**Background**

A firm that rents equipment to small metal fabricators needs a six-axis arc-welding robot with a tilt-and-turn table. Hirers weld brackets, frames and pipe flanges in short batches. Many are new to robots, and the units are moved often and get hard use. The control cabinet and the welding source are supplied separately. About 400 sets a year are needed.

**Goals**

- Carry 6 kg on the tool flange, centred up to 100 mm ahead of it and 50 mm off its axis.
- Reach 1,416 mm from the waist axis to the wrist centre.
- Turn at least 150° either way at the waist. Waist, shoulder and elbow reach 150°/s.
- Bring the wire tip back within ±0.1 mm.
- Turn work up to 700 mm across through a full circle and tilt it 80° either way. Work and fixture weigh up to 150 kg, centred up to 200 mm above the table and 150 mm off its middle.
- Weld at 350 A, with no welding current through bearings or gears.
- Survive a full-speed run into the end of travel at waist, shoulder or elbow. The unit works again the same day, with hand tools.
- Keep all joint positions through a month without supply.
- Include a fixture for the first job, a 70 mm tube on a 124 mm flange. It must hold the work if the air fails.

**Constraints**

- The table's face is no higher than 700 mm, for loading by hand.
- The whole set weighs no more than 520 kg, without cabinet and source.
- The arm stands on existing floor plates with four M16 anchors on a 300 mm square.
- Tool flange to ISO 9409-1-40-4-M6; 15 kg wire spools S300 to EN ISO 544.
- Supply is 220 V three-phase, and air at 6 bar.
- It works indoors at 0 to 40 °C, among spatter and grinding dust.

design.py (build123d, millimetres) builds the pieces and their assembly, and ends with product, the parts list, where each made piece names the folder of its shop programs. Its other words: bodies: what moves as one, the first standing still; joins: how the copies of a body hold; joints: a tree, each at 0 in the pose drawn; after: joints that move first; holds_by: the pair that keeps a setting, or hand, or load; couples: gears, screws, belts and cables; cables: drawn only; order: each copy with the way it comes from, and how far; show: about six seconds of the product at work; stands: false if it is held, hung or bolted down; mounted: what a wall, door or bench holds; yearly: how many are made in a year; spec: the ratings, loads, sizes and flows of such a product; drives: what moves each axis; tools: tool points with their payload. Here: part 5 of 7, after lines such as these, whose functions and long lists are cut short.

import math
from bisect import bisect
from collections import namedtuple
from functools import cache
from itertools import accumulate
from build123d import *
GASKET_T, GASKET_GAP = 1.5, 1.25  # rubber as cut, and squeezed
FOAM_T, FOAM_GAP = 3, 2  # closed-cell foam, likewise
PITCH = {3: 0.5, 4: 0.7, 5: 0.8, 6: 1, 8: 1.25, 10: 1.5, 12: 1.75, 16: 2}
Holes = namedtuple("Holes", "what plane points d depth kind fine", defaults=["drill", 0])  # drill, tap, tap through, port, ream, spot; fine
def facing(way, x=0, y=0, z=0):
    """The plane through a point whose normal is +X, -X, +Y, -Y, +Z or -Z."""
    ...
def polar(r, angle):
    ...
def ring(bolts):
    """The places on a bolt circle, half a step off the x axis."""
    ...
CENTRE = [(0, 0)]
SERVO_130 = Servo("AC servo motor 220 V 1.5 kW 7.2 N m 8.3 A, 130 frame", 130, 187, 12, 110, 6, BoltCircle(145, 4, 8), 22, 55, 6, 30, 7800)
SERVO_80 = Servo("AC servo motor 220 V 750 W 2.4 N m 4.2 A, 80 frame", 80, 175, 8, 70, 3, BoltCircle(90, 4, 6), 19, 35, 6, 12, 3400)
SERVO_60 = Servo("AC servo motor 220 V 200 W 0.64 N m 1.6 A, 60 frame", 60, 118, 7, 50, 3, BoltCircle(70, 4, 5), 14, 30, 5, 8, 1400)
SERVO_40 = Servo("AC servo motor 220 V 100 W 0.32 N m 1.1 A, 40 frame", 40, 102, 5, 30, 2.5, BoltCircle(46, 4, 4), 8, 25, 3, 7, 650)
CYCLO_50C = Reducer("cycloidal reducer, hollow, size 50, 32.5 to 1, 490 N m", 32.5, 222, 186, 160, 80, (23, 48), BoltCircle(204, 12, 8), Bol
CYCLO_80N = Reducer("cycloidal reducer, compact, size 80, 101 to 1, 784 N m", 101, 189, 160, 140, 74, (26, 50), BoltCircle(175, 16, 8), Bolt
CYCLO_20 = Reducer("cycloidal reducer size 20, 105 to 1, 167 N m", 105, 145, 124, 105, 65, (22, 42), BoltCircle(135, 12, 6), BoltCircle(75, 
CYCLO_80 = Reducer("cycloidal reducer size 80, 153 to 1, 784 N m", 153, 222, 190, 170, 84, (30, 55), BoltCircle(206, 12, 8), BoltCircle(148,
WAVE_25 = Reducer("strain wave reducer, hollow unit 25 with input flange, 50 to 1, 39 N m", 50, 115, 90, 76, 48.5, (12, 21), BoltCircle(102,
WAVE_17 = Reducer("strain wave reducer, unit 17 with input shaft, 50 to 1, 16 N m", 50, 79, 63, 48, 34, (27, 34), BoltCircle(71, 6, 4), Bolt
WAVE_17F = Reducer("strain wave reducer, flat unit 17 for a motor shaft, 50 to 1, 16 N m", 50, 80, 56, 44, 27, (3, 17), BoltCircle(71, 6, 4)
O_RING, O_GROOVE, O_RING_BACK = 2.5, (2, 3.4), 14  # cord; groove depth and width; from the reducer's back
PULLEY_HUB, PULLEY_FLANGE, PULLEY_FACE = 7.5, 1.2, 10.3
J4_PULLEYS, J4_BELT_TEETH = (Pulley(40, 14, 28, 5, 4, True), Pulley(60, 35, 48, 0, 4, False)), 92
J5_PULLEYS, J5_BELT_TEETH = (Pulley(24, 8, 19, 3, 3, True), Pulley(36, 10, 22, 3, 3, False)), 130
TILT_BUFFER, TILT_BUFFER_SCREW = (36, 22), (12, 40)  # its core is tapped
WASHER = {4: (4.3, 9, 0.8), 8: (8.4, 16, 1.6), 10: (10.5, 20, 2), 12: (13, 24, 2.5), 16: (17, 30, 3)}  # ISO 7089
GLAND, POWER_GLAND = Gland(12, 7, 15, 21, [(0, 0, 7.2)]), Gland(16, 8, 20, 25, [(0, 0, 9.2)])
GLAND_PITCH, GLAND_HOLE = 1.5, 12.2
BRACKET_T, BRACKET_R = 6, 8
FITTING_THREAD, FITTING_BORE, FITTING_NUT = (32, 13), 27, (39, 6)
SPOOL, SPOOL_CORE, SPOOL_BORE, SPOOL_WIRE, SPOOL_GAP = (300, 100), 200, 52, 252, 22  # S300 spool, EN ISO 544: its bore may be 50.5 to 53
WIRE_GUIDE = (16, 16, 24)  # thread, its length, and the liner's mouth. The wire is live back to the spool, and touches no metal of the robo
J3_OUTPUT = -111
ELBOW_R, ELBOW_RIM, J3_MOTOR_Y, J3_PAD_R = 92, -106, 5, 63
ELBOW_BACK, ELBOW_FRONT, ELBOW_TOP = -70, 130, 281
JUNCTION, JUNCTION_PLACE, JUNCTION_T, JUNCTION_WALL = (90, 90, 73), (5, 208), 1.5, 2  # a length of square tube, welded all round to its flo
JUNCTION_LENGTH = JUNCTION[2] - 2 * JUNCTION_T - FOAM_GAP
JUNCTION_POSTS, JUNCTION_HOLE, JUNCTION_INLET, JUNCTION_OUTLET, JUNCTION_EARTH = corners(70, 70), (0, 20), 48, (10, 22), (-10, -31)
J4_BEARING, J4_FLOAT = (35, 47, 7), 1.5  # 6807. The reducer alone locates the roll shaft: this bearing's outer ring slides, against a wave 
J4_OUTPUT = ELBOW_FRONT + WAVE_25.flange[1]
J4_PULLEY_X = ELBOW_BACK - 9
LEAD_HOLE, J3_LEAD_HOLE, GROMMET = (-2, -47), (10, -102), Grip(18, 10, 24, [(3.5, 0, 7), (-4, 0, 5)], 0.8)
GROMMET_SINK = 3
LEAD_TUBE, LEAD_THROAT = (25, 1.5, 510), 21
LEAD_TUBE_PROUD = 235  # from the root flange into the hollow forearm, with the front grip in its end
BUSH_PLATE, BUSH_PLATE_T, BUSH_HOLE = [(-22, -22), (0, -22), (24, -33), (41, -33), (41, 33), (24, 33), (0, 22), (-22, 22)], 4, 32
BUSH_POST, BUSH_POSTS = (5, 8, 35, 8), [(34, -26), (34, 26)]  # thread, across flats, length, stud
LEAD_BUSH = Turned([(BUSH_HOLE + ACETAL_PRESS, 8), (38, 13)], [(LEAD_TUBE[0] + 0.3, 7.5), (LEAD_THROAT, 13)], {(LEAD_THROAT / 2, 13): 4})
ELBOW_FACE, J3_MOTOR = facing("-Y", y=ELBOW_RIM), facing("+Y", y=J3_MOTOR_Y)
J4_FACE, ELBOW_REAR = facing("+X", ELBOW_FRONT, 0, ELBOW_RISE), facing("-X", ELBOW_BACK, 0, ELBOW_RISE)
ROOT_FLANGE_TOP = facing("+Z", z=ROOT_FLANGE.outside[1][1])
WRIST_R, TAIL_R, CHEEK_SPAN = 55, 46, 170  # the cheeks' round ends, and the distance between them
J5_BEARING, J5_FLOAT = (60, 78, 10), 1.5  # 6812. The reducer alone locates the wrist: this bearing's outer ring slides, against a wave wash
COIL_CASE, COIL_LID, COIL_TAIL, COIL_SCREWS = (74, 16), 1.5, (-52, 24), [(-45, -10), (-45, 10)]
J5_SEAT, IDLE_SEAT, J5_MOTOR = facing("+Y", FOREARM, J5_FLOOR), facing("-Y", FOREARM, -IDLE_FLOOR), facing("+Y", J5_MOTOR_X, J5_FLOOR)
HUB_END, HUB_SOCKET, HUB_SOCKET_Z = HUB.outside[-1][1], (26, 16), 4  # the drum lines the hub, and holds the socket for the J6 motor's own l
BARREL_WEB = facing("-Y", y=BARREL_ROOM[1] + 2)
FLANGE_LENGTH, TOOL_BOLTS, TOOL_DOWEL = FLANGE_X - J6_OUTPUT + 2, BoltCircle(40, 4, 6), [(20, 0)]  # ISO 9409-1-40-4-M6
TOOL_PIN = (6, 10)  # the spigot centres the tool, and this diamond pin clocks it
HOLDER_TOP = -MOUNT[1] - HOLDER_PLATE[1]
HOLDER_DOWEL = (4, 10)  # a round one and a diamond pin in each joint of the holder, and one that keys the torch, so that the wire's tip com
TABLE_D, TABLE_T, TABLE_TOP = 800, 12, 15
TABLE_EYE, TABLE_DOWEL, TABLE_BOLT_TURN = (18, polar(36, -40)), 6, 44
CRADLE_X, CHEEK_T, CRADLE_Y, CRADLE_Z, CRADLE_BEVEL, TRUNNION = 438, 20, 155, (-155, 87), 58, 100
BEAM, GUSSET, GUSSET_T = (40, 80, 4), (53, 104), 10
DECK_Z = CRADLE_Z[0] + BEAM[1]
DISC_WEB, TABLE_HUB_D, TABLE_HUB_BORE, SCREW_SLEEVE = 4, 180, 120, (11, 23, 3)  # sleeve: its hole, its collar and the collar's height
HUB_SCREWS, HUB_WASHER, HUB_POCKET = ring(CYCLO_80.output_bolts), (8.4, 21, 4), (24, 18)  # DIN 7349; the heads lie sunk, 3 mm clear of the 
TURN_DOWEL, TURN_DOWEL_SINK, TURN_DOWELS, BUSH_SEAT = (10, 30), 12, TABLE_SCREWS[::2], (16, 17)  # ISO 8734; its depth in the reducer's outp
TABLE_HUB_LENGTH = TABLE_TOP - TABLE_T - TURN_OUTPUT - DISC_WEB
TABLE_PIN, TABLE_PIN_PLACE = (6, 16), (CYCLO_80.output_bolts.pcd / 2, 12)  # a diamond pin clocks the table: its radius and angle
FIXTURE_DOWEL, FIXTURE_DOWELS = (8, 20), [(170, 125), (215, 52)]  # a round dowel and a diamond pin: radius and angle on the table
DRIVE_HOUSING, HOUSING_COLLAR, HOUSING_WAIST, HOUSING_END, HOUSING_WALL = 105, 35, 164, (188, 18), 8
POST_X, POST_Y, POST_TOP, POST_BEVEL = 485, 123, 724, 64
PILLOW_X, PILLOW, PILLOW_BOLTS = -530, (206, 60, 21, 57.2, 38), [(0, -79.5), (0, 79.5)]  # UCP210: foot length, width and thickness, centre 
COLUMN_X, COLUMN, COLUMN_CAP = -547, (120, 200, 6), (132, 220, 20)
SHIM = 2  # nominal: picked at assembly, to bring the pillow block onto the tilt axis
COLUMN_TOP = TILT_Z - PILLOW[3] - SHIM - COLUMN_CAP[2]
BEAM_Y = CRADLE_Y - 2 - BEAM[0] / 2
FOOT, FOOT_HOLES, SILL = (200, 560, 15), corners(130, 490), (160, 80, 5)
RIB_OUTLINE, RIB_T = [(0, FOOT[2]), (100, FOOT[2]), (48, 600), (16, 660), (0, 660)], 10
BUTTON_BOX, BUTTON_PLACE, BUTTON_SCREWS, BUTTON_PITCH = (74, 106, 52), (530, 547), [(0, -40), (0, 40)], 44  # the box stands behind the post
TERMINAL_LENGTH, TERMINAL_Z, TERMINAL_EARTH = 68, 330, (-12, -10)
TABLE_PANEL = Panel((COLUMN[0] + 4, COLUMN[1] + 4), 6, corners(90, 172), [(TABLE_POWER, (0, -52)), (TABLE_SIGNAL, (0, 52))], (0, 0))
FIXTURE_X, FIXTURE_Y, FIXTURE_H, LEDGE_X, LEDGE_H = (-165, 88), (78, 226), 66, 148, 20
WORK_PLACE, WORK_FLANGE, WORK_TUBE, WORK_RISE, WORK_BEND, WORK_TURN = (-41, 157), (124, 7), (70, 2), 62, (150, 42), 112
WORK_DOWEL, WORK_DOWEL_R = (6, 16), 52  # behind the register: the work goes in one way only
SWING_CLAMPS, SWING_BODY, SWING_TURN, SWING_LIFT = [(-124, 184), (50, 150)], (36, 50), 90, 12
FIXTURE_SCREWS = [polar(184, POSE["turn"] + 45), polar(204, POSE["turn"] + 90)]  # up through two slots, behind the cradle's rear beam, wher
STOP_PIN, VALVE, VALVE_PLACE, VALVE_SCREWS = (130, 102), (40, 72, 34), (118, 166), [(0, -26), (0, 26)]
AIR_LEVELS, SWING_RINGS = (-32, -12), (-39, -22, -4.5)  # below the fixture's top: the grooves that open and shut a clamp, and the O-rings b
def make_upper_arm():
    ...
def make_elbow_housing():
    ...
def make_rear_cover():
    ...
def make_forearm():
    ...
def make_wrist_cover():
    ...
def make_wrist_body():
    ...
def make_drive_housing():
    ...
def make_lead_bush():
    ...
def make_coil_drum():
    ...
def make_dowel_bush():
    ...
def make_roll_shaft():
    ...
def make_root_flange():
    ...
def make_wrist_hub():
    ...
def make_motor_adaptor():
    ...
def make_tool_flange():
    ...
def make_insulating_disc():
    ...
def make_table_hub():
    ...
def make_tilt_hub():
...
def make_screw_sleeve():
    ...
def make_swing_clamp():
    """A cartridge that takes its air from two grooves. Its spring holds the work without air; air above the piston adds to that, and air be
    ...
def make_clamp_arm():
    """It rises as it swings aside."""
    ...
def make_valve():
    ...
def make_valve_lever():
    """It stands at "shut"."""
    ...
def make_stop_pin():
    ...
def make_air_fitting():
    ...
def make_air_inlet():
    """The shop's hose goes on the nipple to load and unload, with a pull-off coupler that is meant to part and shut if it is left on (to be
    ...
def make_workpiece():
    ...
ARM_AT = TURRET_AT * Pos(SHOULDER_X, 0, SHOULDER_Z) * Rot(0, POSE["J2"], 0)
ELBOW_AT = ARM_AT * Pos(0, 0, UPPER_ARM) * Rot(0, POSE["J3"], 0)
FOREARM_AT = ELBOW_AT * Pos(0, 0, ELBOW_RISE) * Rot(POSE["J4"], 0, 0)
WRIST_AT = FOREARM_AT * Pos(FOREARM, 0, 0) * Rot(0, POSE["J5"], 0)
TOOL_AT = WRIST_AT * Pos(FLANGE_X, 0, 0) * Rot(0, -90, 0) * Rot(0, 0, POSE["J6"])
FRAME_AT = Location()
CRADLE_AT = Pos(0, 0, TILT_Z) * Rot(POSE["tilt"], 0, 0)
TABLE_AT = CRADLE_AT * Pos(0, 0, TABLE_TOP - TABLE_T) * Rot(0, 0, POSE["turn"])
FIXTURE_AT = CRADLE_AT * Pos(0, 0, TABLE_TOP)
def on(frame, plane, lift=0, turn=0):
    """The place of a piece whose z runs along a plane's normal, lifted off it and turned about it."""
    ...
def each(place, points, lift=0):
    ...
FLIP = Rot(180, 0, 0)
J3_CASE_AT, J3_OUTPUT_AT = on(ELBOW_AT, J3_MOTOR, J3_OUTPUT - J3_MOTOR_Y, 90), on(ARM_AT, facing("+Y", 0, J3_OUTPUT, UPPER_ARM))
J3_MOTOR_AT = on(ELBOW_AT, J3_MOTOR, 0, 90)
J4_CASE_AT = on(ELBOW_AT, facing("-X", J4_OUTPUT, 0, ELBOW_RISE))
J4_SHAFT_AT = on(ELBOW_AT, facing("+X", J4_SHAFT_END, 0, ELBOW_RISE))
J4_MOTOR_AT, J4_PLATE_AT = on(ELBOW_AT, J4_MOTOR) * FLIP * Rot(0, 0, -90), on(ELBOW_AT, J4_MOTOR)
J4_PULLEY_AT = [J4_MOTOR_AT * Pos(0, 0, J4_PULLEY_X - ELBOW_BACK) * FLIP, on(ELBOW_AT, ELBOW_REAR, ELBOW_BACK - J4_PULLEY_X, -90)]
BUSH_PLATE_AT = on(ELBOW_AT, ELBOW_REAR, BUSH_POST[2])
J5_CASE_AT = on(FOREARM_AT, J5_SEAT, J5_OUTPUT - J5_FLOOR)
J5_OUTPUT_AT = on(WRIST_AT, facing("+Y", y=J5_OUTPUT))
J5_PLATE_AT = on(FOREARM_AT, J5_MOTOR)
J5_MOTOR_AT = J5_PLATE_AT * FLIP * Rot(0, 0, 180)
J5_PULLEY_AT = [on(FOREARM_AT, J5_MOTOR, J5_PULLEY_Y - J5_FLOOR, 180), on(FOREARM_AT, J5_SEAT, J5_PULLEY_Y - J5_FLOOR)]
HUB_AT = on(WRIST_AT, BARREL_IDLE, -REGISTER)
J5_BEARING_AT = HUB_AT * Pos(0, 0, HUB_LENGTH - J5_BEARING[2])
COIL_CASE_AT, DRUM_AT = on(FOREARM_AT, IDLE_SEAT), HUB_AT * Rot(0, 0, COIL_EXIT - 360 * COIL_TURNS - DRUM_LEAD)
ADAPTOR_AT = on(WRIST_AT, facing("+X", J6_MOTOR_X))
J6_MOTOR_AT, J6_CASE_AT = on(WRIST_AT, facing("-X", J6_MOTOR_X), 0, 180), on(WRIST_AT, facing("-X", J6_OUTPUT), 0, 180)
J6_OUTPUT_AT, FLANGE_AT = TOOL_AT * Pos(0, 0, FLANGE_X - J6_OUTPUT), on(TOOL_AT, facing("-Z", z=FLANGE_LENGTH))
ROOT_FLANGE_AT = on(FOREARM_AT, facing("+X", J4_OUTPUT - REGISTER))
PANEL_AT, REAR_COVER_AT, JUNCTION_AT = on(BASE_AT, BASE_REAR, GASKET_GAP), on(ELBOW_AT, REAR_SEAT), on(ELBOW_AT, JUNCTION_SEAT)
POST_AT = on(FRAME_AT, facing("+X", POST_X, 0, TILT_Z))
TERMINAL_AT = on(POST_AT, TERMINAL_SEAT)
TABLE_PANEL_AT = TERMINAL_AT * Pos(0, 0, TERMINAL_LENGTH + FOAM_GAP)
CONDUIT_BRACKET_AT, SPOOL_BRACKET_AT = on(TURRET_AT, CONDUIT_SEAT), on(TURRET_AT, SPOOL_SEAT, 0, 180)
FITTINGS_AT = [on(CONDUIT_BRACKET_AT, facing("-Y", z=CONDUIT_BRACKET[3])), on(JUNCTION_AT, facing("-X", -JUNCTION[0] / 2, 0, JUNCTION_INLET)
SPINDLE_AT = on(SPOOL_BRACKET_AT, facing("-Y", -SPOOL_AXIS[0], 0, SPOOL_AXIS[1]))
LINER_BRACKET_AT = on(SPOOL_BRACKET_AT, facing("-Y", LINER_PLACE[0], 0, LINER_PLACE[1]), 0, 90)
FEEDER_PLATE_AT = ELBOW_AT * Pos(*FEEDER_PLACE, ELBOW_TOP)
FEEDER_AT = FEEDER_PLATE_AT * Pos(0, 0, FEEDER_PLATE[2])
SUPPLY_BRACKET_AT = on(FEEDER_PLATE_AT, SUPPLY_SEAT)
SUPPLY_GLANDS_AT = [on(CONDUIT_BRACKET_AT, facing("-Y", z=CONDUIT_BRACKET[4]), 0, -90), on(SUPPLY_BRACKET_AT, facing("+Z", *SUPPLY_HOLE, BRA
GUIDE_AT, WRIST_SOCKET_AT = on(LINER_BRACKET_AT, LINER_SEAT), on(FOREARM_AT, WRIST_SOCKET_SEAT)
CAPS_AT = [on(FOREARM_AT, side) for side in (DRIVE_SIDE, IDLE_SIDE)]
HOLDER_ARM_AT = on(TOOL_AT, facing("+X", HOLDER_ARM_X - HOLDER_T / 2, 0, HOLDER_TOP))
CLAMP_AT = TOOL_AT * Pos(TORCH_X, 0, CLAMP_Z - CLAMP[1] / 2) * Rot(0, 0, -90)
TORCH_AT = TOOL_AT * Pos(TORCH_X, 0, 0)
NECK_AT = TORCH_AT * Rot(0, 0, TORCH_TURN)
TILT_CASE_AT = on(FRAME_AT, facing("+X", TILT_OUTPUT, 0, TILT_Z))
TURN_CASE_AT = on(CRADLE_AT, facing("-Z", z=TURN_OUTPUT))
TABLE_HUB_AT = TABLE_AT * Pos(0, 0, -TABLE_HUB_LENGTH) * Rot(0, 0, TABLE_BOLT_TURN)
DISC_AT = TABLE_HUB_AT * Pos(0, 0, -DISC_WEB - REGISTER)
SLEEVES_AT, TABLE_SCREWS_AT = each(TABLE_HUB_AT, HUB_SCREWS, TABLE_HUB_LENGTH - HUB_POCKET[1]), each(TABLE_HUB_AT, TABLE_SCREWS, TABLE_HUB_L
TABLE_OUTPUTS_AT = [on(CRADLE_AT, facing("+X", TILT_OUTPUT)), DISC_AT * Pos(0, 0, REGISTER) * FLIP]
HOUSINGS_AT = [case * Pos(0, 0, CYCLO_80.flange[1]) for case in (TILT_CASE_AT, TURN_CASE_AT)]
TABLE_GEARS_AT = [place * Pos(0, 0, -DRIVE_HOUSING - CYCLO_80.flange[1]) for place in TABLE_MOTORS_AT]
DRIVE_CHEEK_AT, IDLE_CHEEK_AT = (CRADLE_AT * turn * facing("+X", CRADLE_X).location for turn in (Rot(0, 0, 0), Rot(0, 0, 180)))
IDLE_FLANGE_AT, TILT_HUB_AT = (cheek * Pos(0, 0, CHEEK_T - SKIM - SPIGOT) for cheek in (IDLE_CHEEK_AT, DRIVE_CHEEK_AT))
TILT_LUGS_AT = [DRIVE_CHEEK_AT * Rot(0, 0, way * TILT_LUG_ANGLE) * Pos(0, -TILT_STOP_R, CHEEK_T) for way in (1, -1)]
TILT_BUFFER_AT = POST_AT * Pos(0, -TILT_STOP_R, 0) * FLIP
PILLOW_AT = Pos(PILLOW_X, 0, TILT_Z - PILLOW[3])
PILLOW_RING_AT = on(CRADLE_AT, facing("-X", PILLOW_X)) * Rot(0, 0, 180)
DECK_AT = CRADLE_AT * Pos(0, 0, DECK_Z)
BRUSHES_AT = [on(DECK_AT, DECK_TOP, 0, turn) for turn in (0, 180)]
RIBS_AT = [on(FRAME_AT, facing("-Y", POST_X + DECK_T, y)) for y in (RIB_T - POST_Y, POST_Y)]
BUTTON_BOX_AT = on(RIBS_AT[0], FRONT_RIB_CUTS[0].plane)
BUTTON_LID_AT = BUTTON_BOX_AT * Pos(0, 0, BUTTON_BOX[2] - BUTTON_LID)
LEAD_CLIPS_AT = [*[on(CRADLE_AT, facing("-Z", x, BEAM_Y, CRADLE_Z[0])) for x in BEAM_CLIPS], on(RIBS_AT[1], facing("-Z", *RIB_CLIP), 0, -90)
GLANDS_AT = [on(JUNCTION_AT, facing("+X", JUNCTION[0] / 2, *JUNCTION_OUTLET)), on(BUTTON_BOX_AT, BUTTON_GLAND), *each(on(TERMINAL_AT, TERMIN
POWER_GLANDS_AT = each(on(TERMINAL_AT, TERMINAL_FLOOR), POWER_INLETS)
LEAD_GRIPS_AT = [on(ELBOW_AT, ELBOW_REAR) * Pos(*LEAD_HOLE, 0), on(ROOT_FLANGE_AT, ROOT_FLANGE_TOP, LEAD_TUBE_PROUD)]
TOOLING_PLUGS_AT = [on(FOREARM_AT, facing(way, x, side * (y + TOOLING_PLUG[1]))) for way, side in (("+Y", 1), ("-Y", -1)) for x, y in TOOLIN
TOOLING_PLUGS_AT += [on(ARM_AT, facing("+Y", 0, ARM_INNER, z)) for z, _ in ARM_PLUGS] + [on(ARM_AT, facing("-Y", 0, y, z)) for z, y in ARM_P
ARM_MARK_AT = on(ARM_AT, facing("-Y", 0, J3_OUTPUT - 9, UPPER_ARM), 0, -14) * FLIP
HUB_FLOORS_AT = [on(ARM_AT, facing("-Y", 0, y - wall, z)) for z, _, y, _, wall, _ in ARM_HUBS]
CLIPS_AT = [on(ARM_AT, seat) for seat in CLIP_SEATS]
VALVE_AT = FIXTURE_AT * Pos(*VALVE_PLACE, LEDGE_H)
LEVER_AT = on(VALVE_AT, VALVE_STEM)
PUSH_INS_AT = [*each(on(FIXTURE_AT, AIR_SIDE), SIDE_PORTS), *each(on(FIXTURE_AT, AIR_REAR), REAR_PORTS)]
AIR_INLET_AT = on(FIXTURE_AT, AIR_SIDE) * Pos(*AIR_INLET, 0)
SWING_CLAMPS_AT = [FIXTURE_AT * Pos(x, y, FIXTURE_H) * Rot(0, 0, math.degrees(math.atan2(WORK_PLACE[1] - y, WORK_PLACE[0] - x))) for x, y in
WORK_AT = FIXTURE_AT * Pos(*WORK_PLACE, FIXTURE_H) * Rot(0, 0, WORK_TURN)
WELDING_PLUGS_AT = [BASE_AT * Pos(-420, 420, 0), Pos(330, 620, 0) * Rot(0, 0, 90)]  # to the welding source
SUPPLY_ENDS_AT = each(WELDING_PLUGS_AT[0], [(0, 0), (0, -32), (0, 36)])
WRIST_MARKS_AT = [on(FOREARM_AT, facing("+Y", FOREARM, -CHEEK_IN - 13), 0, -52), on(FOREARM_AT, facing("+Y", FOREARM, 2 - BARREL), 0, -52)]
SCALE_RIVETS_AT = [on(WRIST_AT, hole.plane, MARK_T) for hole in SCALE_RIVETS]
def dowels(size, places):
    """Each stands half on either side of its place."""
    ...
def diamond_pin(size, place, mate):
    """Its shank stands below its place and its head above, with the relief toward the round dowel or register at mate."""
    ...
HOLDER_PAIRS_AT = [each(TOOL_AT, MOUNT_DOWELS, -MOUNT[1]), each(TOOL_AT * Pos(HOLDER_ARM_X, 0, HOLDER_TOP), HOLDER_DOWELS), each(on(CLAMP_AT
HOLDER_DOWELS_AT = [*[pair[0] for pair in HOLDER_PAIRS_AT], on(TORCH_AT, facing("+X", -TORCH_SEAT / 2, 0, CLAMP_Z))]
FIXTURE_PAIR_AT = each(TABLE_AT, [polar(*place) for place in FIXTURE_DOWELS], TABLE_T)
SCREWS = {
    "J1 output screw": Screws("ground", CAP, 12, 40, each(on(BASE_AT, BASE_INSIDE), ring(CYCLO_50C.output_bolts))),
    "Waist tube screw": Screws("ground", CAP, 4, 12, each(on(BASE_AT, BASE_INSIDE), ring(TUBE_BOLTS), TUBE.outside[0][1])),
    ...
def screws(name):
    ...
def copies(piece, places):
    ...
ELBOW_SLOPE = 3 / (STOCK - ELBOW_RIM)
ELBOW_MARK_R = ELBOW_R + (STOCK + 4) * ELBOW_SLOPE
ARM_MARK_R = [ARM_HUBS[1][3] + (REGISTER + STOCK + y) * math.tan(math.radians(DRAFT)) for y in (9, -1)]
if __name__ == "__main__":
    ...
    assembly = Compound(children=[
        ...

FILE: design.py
        *copies(make_lock_nut(FITTING_THREAD[0], *FITTING_NUT), [place * Pos(0, 0, -wall) * FLIP for place, wall in zip(FITTINGS_AT + SUPPLY_GLANDS_AT, (BRACKET_T, JUNCTION_WALL, BRACKET_T, BRACKET_T))]),  # Fitting nut
        SPOOL_BRACKET_AT * make_spool_bracket(),  # Spool bracket-1
        LINER_BRACKET_AT * make_liner_bracket(),  # Liner bracket-1
        GUIDE_AT * make_wire_guide(),  # Wire guide-1
        GUIDE_AT * make_lock_nut(WIRE_GUIDE[0], *GUIDE_NUT),  # Guide nut-1
        SPINDLE_AT * make_spindle(),  # Spindle-1
        SPINDLE_AT * make_spindle_hub(),  # Spindle hub-1
        SPINDLE_AT * Pos(0, 0, -BRACKET_T) * FLIP * make_nut(12),  # Spindle lock nut-1
        SPINDLE_AT * Pos(0, 0, SPOOL_GAP) * make_spool(),  # Spool-1
        SPINDLE_AT * make_ring(SPOOL_CORE, SPOOL_WIRE, SPOOL_GAP + 4, SPOOL_END - 4),  # Welding wire-1
        SPINDLE_AT * Pos(0, 0, SPOOL_END) * make_spindle_nut(),  # Spool nut-1
        ARM_AT * make_upper_arm(),  # Upper arm-1
        ARM_MARK_AT * make_mark(*ARM_MARK_R, 10, 8, 1),  # Arm mark-1
        *copies(make_washer(12), each(HUB_FLOORS_AT[0], ring(CYCLO_80N.output_bolts))),  # J2 washer
        *copies(make_washer(10), each(HUB_FLOORS_AT[1], ring(CYCLO_20.output_bolts))),  # J3 washer
        *copies(make_conduit_clip(), CLIPS_AT),  # Conduit clip
        ELBOW_AT * make_elbow_housing(),  # Elbow housing-1
        on(ELBOW_AT, ELBOW_FACE, -4, -14) * FLIP * make_mark(ELBOW_MARK_R, ELBOW_MARK_R + 10 * ELBOW_SLOPE, 10, 8, 1),  # Elbow mark-1
        J3_CASE_AT * make_reducer_case(CYCLO_20),  # J3 reducer case-1
        J3_OUTPUT_AT * make_reducer_output(CYCLO_20),  # J3 reducer output-1
        J3_CASE_AT * make_input_gear(SERVO_80, J3_MOTOR_Y - J3_OUTPUT),  # J3 reducer input-1
        J3_CASE_AT * Pos(0, 0, CYCLO_20.length - O_RING_BACK) * make_o_ring(groove_of(CYCLO_20.pilot)),  # J3 O ring-1
        on(ELBOW_AT, J3_MOTOR) * Pos(*J3_LEAD_HOLE, -GROMMET_SINK) * make_grip(GROMMET),  # Grommet-1
        J3_MOTOR_AT * make_servo_case(SERVO_80),  # Servo 80 case-1
        J3_MOTOR_AT * make_servo_rotor(SERVO_80),  # Servo 80 rotor-1
        J4_CASE_AT * make_reducer_case(WAVE_25),  # J4 reducer case-1
        on(FOREARM_AT, facing("-X", J4_OUTPUT)) * make_reducer_output(WAVE_25),  # J4 reducer output-1
        J4_CASE_AT * make_roll_input(),  # J4 reducer input-1
        J4_SHAFT_AT * make_roll_shaft(),  # Roll shaft-1
        on(ELBOW_AT, ELBOW_REAR, -J4_BEARING[2] - J4_FLOAT - 0.5) * FLIP * make_shaft_guard(),  # Shaft guard-1
        on(ELBOW_AT, ELBOW_REAR, -J4_BEARING[2] - J4_FLOAT) * make_wave_washer(J4_BEARING, J4_FLOAT, 2, 0.5),  # J4 wave washer-1
        on(ELBOW_AT, ELBOW_REAR, -J4_BEARING[2]) * make_bearing_ring(J4_BEARING, True),  # J4 bearing outer-1
        on(ELBOW_AT, ELBOW_REAR, -J4_BEARING[2]) * make_bearing_ring(J4_BEARING, False),  # J4 bearing inner-1
        on(ELBOW_AT, ELBOW_REAR) * make_roll_spacer(),  # Roll spacer-1
        *copies(make_lead_grip(), LEAD_GRIPS_AT),  # Lead grip
        J4_PLATE_AT * make_roll_motor_plate(),  # Roll motor plate-1
        J4_MOTOR_AT * make_servo_case(SERVO_60),  # Servo 60 case-1
        J4_MOTOR_AT * make_servo_rotor(SERVO_60),  # Servo 60 rotor-1
        J4_PULLEY_AT[0] * make_pulley(J4_PULLEYS[0]),  # J4 motor pulley-1
        J4_PULLEY_AT[1] * make_pulley(J4_PULLEYS[1]),  # J4 shaft pulley-1
        on(ELBOW_AT, ELBOW_REAR, ELBOW_BACK - J4_PULLEY_X + BELT_MID) * make_belt(J4_PULLEYS, J4_BELT_TEETH),  # J4 belt-1
        *copies(make_standoff(*BUSH_POST), each(on(ELBOW_AT, ELBOW_REAR), BUSH_POSTS)),  # Bush post
        BUSH_PLATE_AT * make_bush_plate(),  # Bush plate-1
        BUSH_PLATE_AT * Pos(0, 0, BUSH_PLATE_T - LEAD_BUSH.outside[0][1]) * make_lead_bush(),  # Lead bush-1
        REAR_COVER_AT * make_rear_gasket(),  # Rear gasket-1
        REAR_COVER_AT * Pos(0, 0, GASKET_GAP) * make_rear_cover(),  # Rear cover-1
        JUNCTION_AT * make_junction_floor(),  # Junction floor-1
        JUNCTION_AT * Pos(0, 0, JUNCTION_T) * make_junction_box(),  # Junction box-1
        *copies(make_standoff(4, 7, JUNCTION_LENGTH + FOAM_GAP, 8), each(JUNCTION_AT, JUNCTION_POSTS, JUNCTION_T)),  # Junction post
        JUNCTION_AT * Pos(0, 0, JUNCTION_T) * make_terminal_strip(),  # Terminal strip-1
        *copies(make_gland(GLAND), GLANDS_AT),  # Cable gland
        *copies(make_gland(POWER_GLAND), POWER_GLANDS_AT),  # Power gland
        *copies(make_lock_nut(GLAND.d, *GLAND_NUT), [place * Pos(0, 0, -wall) * FLIP for place, wall in zip(GLANDS_AT, (JUNCTION_WALL, BUTTON_WALL))]),  # Gland nut
        JUNCTION_AT * Pos(0, 0, JUNCTION[2] - JUNCTION_T - FOAM_T) * make_junction_gasket(),  # Junction gasket-1
        JUNCTION_AT * Pos(0, 0, JUNCTION[2] - JUNCTION_T) * make_junction_lid(),  # Junction lid-1
        FEEDER_PLATE_AT * make_feeder_plate(),  # Feeder plate-1
        SUPPLY_BRACKET_AT * make_supply_bracket(),  # Supply bracket-1
        FEEDER_AT * make_feeder_case(),  # Feeder case-1
        FEEDER_AT * make_feeder_door(),  # Feeder door-1
        FEEDER_AT * make_feed_drive(),  # Feed drive-1
        ROOT_FLANGE_AT * make_root_flange(),  # Root flange-1
        on(ROOT_FLANGE_AT, ROOT_FLANGE_TOP, LEAD_TUBE_PROUD - LEAD_TUBE[2]) * make_lead_tube(),  # Lead tube-1
        FOREARM_AT * make_forearm(),  # Forearm-1
        *copies(make_tooling_plug(), TOOLING_PLUGS_AT),  # Tooling plug
        J5_CASE_AT * make_reducer_case(WAVE_17),  # J5 reducer case-1
        J5_OUTPUT_AT * make_reducer_output(WAVE_17),  # J5 reducer output-1
        J5_CASE_AT * make_bend_input(),  # J5 reducer input-1
        J5_PLATE_AT * make_bend_motor_plate(),  # Bend motor plate-1
        *copies(make_servo_case(SERVO_40), [J5_MOTOR_AT, J6_MOTOR_AT]),  # Servo 40 case
        *copies(make_servo_rotor(SERVO_40), [J5_MOTOR_AT, J6_MOTOR_AT]),  # Servo 40 rotor
        J5_PULLEY_AT[0] * make_pulley(J5_PULLEYS[0]),  # J5 motor pulley-1
        J5_PULLEY_AT[1] * make_pulley(J5_PULLEYS[1]),  # J5 input pulley-1
        J5_PULLEY_AT[1] * Pos(0, 0, BELT_MID) * make_belt(J5_PULLEYS, J5_BELT_TEETH),  # J5 belt-1
        *copies(make_wrist_gasket(), CAPS_AT),  # Wrist gasket
        *copies(make_wrist_cover(), [place * Pos(0, 0, GASKET_GAP) for place in CAPS_AT]),  # Wrist cover
        WRIST_AT * make_wrist_body(),  # Wrist body-1
        *copies(make_washer(4), each(on(WRIST_AT, BARREL_WEB), ring(WAVE_17.output_bolts))),  # J5 washer
        WRIST_SOCKET_AT * make_wrist_socket(),  # Wrist socket-1
        on(FOREARM_AT, IDLE_SEAT, -J5_BEARING[2] - 1 - J5_FLOAT) * make_wave_washer(J5_BEARING, J5_FLOAT, 3, 0.4),  # Wave washer-1
        *copies(make_mark(WRIST_R, WRIST_R, 11, 9, 1), WRIST_MARKS_AT),  # Wrist mark
        WRIST_MARKS_AT[1] * Rot(0, 0, 11) * make_mark(WRIST_R, WRIST_R, 11, 80, 16, (5, 75)),  # Wrist scale-1
        *copies(make_scale_rivet(), SCALE_RIVETS_AT),  # Scale rivet
        HUB_AT * make_wrist_hub(),  # Wrist hub-1
        DRUM_AT * make_coil_drum(),  # Coil drum-1
        DRUM_AT * Pos(0, 0, HUB_SOCKET_Z) * make_hub_socket(),  # Hub socket-1
        COIL_CASE_AT * make_coil_case(),  # Coil case-1
        *copies(make_washer(4), each(COIL_CASE_AT, COIL_SCREWS, COIL_CASE[1])),  # Coil case washer
        J5_BEARING_AT * make_bearing_ring(J5_BEARING, True),  # J5 bearing outer-1
        J5_BEARING_AT * make_bearing_ring(J5_BEARING, False),  # J5 bearing inner-1
        ADAPTOR_AT * make_motor_adaptor(),  # Motor adaptor-1
        J6_CASE_AT * make_reducer_case(WAVE_17F),  # J6 reducer case-1
        J6_OUTPUT_AT * make_reducer_output(WAVE_17F),  # J6 reducer output-1
        J6_CASE_AT * make_twist_input(),  # J6 reducer input-1
        FLANGE_AT * make_tool_flange(),  # Tool flange-1
        diamond_pin(TOOL_PIN, TOOL_AT * Pos(*TOOL_DOWEL[0]) * FLIP, TOOL_AT),  # Tool dowel-1
        TOOL_AT * make_collision_mount(),  # Collision mount-1
        TOOL_AT * Pos(0, 0, HOLDER_TOP) * make_holder_plate(),  # Holder plate-1
        HOLDER_ARM_AT * make_holder_arm(),  # Holder arm-1
        CLAMP_AT * make_torch_clamp(),  # Torch clamp-1
        CLAMP_AT * make_clamp_cap(),  # Clamp cap-1
        *dowels(HOLDER_DOWEL, HOLDER_DOWELS_AT),  # Holder dowel
        *[diamond_pin(HOLDER_DOWEL, place, mate) for mate, place in HOLDER_PAIRS_AT],  # Holder diamond pin
        TORCH_AT * make_torch_handle(),  # Torch handle-1
        TORCH_AT * make_torch_collar(),  # Torch collar-1
        NECK_AT * make_torch_neck(),  # Torch neck-1
        NECK_AT * NOZZLE_AT * make_torch_nozzle(),  # Torch nozzle-1
        *copies(make_foot(), [Pos(x, 0, 0) for x in (COLUMN_X, POST_X + 60)]),  # Foot
        Pos(COLUMN_X, 0, FOOT[2]) * make_column(),  # Column-1
        Pos(COLUMN_X, 0, COLUMN_TOP) * make_column_cap(),  # Column cap-1
        on(FRAME_AT, facing("+X", SILL_START, 0, FOOT[2] + SILL[1] / 2)) * make_sill(),  # Sill-1
        POST_AT * make_post(),  # Post-1
        TILT_BUFFER_AT * make_buffer(TILT_BUFFER, TILT_BUFFER_SCREW[0]),  # Tilt buffer-1
        TERMINAL_AT * make_terminal_box(),  # Terminal box-1
        *copies(make_standoff(TABLE_PANEL.screw, 10, TERMINAL_LENGTH + FOAM_GAP, 9), each(TERMINAL_AT, TABLE_PANEL.screws)),  # Panel post
        TABLE_PANEL_AT * Pos(0, 0, -FOAM_T) * make_terminal_gasket(),  # Terminal gasket-1
        TABLE_PANEL_AT * make_table_panel(),  # Table panel-1
        *copies(make_lead_clip(), LEAD_CLIPS_AT),  # Lead clip
        RIBS_AT[0] * make_front_rib(),  # Front rib-1
        RIBS_AT[1] * make_rear_rib(),  # Rear rib-1
        PILLOW_AT * Pos(0, 0, -SHIM) * make_shim(),  # Shim-1
        PILLOW_AT * make_pillow_block(),  # Pillow block-1
        PILLOW_RING_AT * make_pillow_ring(),  # Pillow block ring-1
        *copies(make_washer(16), each(PILLOW_AT, PILLOW_BOLTS, PILLOW[2])),  # Pillow block washer
        *copies(make_reducer_case(CYCLO_80), [TILT_CASE_AT, TURN_CASE_AT]),  # Table reducer case
        *copies(make_reducer_output(CYCLO_80), TABLE_OUTPUTS_AT),  # Table reducer output

        *copies(make_input_gear(SERVO_130, CYCLO_80.flange[1] + DRIVE_HOUSING), TABLE_GEARS_AT),  # Table reducer input
        *copies(make_o_ring(groove_of(CYCLO_80.pilot)), [place * Pos(0, 0, CYCLO_80.length - O_RING_BACK) for place in (TILT_CASE_AT, TURN_CASE_AT)]),  # Table O ring
        *copies(make_drive_housing(), HOUSINGS_AT),  # Drive housing
        BUTTON_BOX_AT * make_button_box(),  # Button box-1
        BUTTON_LID_AT * make_button_lid(),  # Button lid-1
        BUTTON_LID_AT * Pos(0, BUTTON_PITCH / 2, BUTTON_LID) * make_button(False),  # Start button-1
        BUTTON_LID_AT * Pos(0, -BUTTON_PITCH / 2, BUTTON_LID) * make_button(True),  # Stop button-1
        DRIVE_CHEEK_AT * make_drive_cheek(),  # Drive cheek-1
        *copies(make_tilt_lug(), TILT_LUGS_AT),  # Tilt lug
        *copies(make_washer(8), each(DRIVE_CHEEK_AT * FLIP, ring(CYCLO_80.output_bolts))),  # Cheek washer
        IDLE_CHEEK_AT * make_idle_cheek(),  # Idle cheek-1
        *copies(make_cradle_beam(), [on(CRADLE_AT, facing("+X", -CRADLE_X, way * BEAM_Y, DECK_Z - BEAM[1] / 2)) for way in (-1, 1)]),  # Cradle beam
        *copies(make_gusset(), [CRADLE_AT * Rot(0, 0, turn) * facing("-Y", -CRADLE_X, y, DECK_Z).location for turn in (0, 180) for y in (CRADLE_Y - 7, RIB_T + 7 - CRADLE_Y)]),  # Gusset
        DECK_AT * make_deck(),  # Deck-1
        TILT_HUB_AT * make_tilt_hub(),  # Tilt hub-1
        IDLE_FLANGE_AT * make_idle_flange(),  # Idle flange-1
        IDLE_FLANGE_AT * make_idle_shaft(),  # Idle shaft-1
        *copies(make_brush_holder(), BRUSHES_AT),  # Brush holder
        *copies(make_brush(), BRUSHES_AT),  # Brush
        DISC_AT * make_insulating_disc(),  # Insulating disc-1
        TABLE_HUB_AT * make_table_hub(),  # Table hub-1
        TABLE_AT * Pos(0, 0, -12) * make_dowel(TABLE_DOWEL, 20),  # Table dowel-1
        TABLE_AT * make_table(),  # Table-1
        diamond_pin(TABLE_PIN, TABLE_HUB_AT * Pos(*polar(*TABLE_PIN_PLACE), TABLE_HUB_LENGTH), TABLE_HUB_AT),  # Table pin-1
        *copies(make_screw_sleeve(), SLEEVES_AT),  # Screw sleeve
        *copies(make_ring(*HUB_WASHER[:2], 0, HUB_WASHER[2]), [place * Pos(0, 0, SCREW_SLEEVE[2]) for place in SLEEVES_AT]),  # Hub washer
        *copies(make_dowel(*TURN_DOWEL), each(TABLE_HUB_AT, TURN_DOWELS, -DISC_WEB - TURN_DOWEL_SINK)),  # Turn dowel
        *copies(make_dowel_bush(), each(TABLE_HUB_AT, TURN_DOWELS)),  # Dowel bush
        *copies(make_washer(8), TABLE_SCREWS_AT),  # Table washer
        *dowels(FIXTURE_DOWEL, FIXTURE_PAIR_AT[:1]),  # Fixture dowel
        diamond_pin(FIXTURE_DOWEL, FIXTURE_PAIR_AT[1] * FLIP, FIXTURE_PAIR_AT[0]),  # Fixture diamond pin-1
        *dowels(WORK_DOWEL, each(FIXTURE_AT * Pos(*WORK_PLACE, FIXTURE_H), [(0, WORK_DOWEL_R)])),  # Work dowel
        FIXTURE_AT * make_fixture(),  # Fixture-1
        *copies(make_washer(12), each(FIXTURE_AT, FIXTURE_SCREWS, -TABLE_T - WASHER[12][2])),  # Fixture washer
        *copies(make_swing_clamp(), SWING_CLAMPS_AT),  # Swing clamp
        *copies(make_clamp_arm(), SWING_CLAMPS_AT),  # Clamp arm
        *copies(make_o_ring(groove_of(SWING_BODY[0])), [place * Pos(0, 0, z) for place in SWING_CLAMPS_AT for z in SWING_RINGS]),  # Clamp O ring
        VALVE_AT * make_valve(),  # Valve-1
        LEVER_AT * make_valve_lever(),  # Valve lever-1
        FIXTURE_AT * Pos(*STOP_PIN, LEDGE_H) * make_stop_pin(),  # Stop pin-1
        *copies(make_air_fitting(), PUSH_INS_AT),  # Tube fitting
        AIR_INLET_AT * make_air_inlet(),  # Air inlet-1
        WORK_AT * make_workpiece(),  # Workpiece-1
        *copies(make_welding_plug(), WELDING_PLUGS_AT),  # Welding plug
        SUPPLY_ENDS_AT[1] * make_gas_coupling(),  # Gas coupling-1
        SUPPLY_ENDS_AT[2] * make_feeder_plug(),  # Feeder plug-1
        *screws("J1 output screw"),  # J1 output screw
        *screws("Waist tube screw"),  # Waist tube screw
        *screws("Panel screw"),  # Panel screw
        *screws("Socket screw"),  # Socket screw
        *screws("Panel earth screw"),  # Panel earth screw
        *screws("Base earth screw"),  # Base earth screw
        *screws("Waist stop screw"),  # Waist stop screw
        *screws("Battery cover screw"),  # Battery cover screw
        *screws("Wheel screw"),  # Wheel screw
        *screws("Pinion set screw"),  # Pinion set screw
        *screws("J1 case screw"),  # J1 case screw
        *screws("Mast screw"),  # Mast screw
        *screws("J1 motor screw"),  # J1 motor screw
        *screws("J2 case screw"),  # J2 case screw
        *screws("J2 motor screw"),  # J2 motor screw
        *screws("J2 gear screw"),  # J2 gear screw
        *screws("Conduit bracket screw"),  # Conduit bracket screw
        *screws("Spool bracket screw"),  # Spool bracket screw
        *screws("Liner bracket screw"),  # Liner bracket screw
        *screws("Shoulder stop screw"),  # Shoulder stop screw
        *screws("J2 output screw"),  # J2 output screw
        *screws("J3 output screw"),  # J3 output screw
        *screws("Clip screw"),  # Clip screw
        *screws("J3 case screw"),  # J3 case screw
        *screws("J3 motor screw"),  # J3 motor screw
        *screws("J3 gear screw"),  # J3 gear screw
        *screws("J4 case screw"),  # J4 case screw
        *screws("J4 motor screw"),  # J4 motor screw
        *screws("J4 plate screw"),  # J4 plate screw
        *screws("Bush plate screw"),  # Bush plate screw
        *screws("Rear cover screw"),  # Rear cover screw
        *screws("Elbow stop screw"),  # Elbow stop screw
        *screws("Elbow earth screw"),  # Elbow earth screw
        *screws("Terminal screw"),  # Terminal screw
        *screws("Junction lid screw"),  # Junction lid screw
        *screws("Feeder plate screw"),  # Feeder plate screw
        *screws("Supply bracket screw"),  # Supply bracket screw
        *screws("Feeder screw"),  # Feeder screw
        *screws("J4 shaft screw"),  # J4 shaft screw
        *screws("J4 shaft set screw"),  # J4 shaft set screw
        *screws("J4 motor set screw"),  # J4 motor set screw
        *screws("J4 output screw"),  # J4 output screw
        *screws("Root screw"),  # Root screw
        *screws("Wrist socket screw"),  # Wrist socket screw
        *screws("Coil case screw"),  # Coil case screw
        *screws("J5 case screw"),  # J5 case screw
        *screws("J5 motor screw"),  # J5 motor screw
        *screws("J5 plate screw"),  # J5 plate screw
        *screws("Drive cover screw"),  # Drive cover screw
        *screws("Idle cover screw"),  # Idle cover screw
        *screws("J5 input set screw"),  # J5 input set screw
        *screws("J5 motor set screw"),  # J5 motor set screw
        *screws("J5 output screw"),  # J5 output screw
        *screws("Hub screw"),  # Hub screw
        *screws("J6 motor screw"),  # J6 motor screw
        *screws("J6 gear screw"),  # J6 gear screw
        *screws("J6 case screw"),  # J6 case screw
        *screws("J6 output screw"),  # J6 output screw
        *screws("Mount screw"),  # Mount screw
        *screws("Holder plate screw"),  # Holder plate screw
        *screws("Holder arm screw"),  # Holder arm screw
        *screws("Clamp screw"),  # Clamp screw
        *screws("Pinch screw"),  # Pinch screw
        *screws("Tilt case screw"),  # Tilt case screw
        *screws("Tilt motor screw"),  # Tilt motor screw
        *screws("Tilt gear screw"),  # Tilt gear screw
        *screws("Pillow block bolt"),  # Pillow block bolt
        *screws("Button box screw"),  # Button box screw
        *screws("Button lid screw"),  # Button lid screw
        *screws("Table socket screw"),  # Table socket screw
        *screws("Table battery screw"),  # Table battery screw
        *screws("Table panel screw"),  # Table panel screw
        *screws("Tilt stop screw"),  # Tilt stop screw
        *screws("Rib clip screw"),  # Rib clip screw
        *screws("Beam clip screw"),  # Beam clip screw
        *screws("Frame earth screw"),  # Frame earth screw
        *screws("Tilt output screw"),  # Tilt output screw
        *screws("Idle flange screw"),  # Idle flange screw
        *screws("Idle set screw"),  # Idle set screw
        *screws("Turn case screw"),  # Turn case screw
        *screws("Turn motor screw"),  # Turn motor screw
        *screws("Turn gear screw"),  # Turn gear screw
        *screws("Brush screw"),  # Brush screw
        *screws("Turn output screw"),  # Turn output screw
        *screws("Table screw"),  # Table screw
        *screws("Fixture screw"),  # Fixture screw
        *screws("Swing clamp screw"),  # Swing clamp screw
        *screws("Valve screw"),  # Valve screw
    ])

# ======== The product ========

def point(frame, x=0, y=0, z=0):
    return [round(v, 3) for v in (frame * Pos(x, y, z)).position]


def heading(frame, x=0, y=0, z=1):
    return [round(v, 6) for v in ((frame * Pos(x, y, z)).position - frame.position).normalized()]


def numbered_copies(name, *numbers):
    return [f"{name}-{k}" for k in numbers]


def one(*names):
    return [name + "-1" for name in names]


def up_to(name, count):
    return numbered_copies(name, *range(1, count + 1))


def every(name):
    return up_to(name, len(SCREWS[name].places))


def plugs(*numbers):
    return numbered_copies("Plug ring", *numbers) + numbered_copies("Grease plug", *numbers)


def threads(holes, male=False):
    return [{"male": male, "d": holes.d, "pitch": holes.fine or PITCH[holes.d], "from": point(holes.plane.location, *p), "to": point(holes.plane.location, *p, -holes.depth)} for p in holes.points]


def thread(d, length, plane=Plane.XY, male=True, points=CENTRE, fine=0):
    return threads(Holes("", plane, points, d, length, "tap", fine), male)


def made(name, material, finish, **words):
    return {name: {"folder": name.lower().replace(" ", "_"), "material": material, "finish": finish, **words}}


def bought(name, what, material, finish, grams, **words):
    return {name: {"bought": what, "material": material, "finish": finish, "grams": grams, **words}}


def servo_pieces(servo):
    what = servo.name + ", with 24 V brake, absolute encoder" + ", flying leads" * (servo is SERVO_40) + " and shaft seal"
    return (bought(f"Servo {servo.frame} case", what, "aluminium", "black paint", round(0.78 * servo.grams))
            | bought(f"Servo {servo.frame} rotor", what, "steel", "bright steel", round(0.22 * servo.grams), threads=[t for hole in shaft_holes(servo) for t in threads(hole)]))


def reducer_pieces(joint, reducer, finish="grey steel", **input_words):
    plug = threads(PLUG_HOLE) if is_cycloidal(reducer) and reducer is not CYCLO_50C else []
    return (bought(joint + " reducer case", reducer.name, "alloy steel", finish, round(0.4 * reducer.grams))
            | bought(joint + " reducer output", reducer.name, "alloy steel", finish, round(0.56 * reducer.grams), threads=threads(output_holes(reducer)) + plug)
            | bought(joint + " reducer input", reducer.name, "alloy steel", "bright steel", round(0.04 * reducer.grams), **input_words))


def o_ring_piece(place, bore):
    return {place + " O ring": {"bought": f"ORING {bore}x{O_RING}", "material": "rubber NBR", "finish": "black rubber"}}


def pulley_piece(name, pulley, grams):
    return bought(name, f"timing pulley HTD 3M, {pulley.teeth} teeth, 9 mm belt, bore {pulley.bore}, {'two' if pulley.flanged else 'no'} flanges", "aluminium", "aluminium", grams,
                  threads=thread(pulley.set_screw, pulley.hub / 2 - set_screw_seat(pulley) - 0.2, facing("+X", pulley.hub / 2, 0, PULLEY_HUB / 2), False))


def gland_piece(name, size, what, grams):
    return bought(name, f"nylon screw gland M{size.d} x {GLAND_PITCH} {what}, with its seal", "PA6", "black plastic", grams, threads=thread(size.d, size.thread, fine=GLAND_PITCH))


def socket_piece(name, size, poles, grams):
    return bought(name, f"heavy rectangular connector size {size}, bulkhead housing with its seal and earth terminal, {poles}", "aluminium", "dark grey paint", grams)


def dowel_piece(name, size):
    return {name: {"bought": "ISO2338 {}x{}".format(*size)}}


def diamond_piece(name, size):
    d, length = size
    return bought(name, f"diamond locating pin {d} f7 x {length}, hardened steel", "steel", "bright steel", round(0.005 * d * d * length, 1))


def bearing_pieces(joint, what, grams):
    return bought(joint + " bearing outer", what, "bearing steel", "bright steel", grams / 2) | bought(joint + " bearing inner", what, "bearing steel", "bright steel", grams / 2)


ORANGE, WRIST_ORANGE, BEIGE, RED = "#f2601e paint", "#e2552c paint", "#b3ab98 paint", "#a51c2c paint"
S235, A356, AL6061, IRON = "mild steel S235", "aluminium A356", "aluminium 6061-T6", "cast iron"
FEEDER_UNIT, TORCH_UNIT = "robot wire feeder, four rolls, 24 V 80 W, with Euro torch socket", "robot MIG/MAG torch 350 A, air-cooled, 30 degree neck"
BUTTON_UNIT, BRUSH_UNIT = "control box lid with 22 mm start button and two-channel emergency stop, 24 V", "sprung copper-graphite return brush 40 x 21, 200 A, in its insulated holder"
PILLOW_UNIT, SPOOL_UNIT = "pillow block UCP210, shaft 50", "15 kg spool S300 of 1.0 mm welding wire, partly used"
SPINDLE_UNIT, VALVE_UNIT = "spool spindle 50 mm with friction brake and drive pin, M12 stud", "4/2 detented hand valve with push-in ports and silencer, 10 bar"
SWING_UNIT = "pneumatic swing clamp, 36 mm cartridge, 28 mm piston, 5 to 8 bar, spring-applied: holds 200 N without air"
PIECES = {}
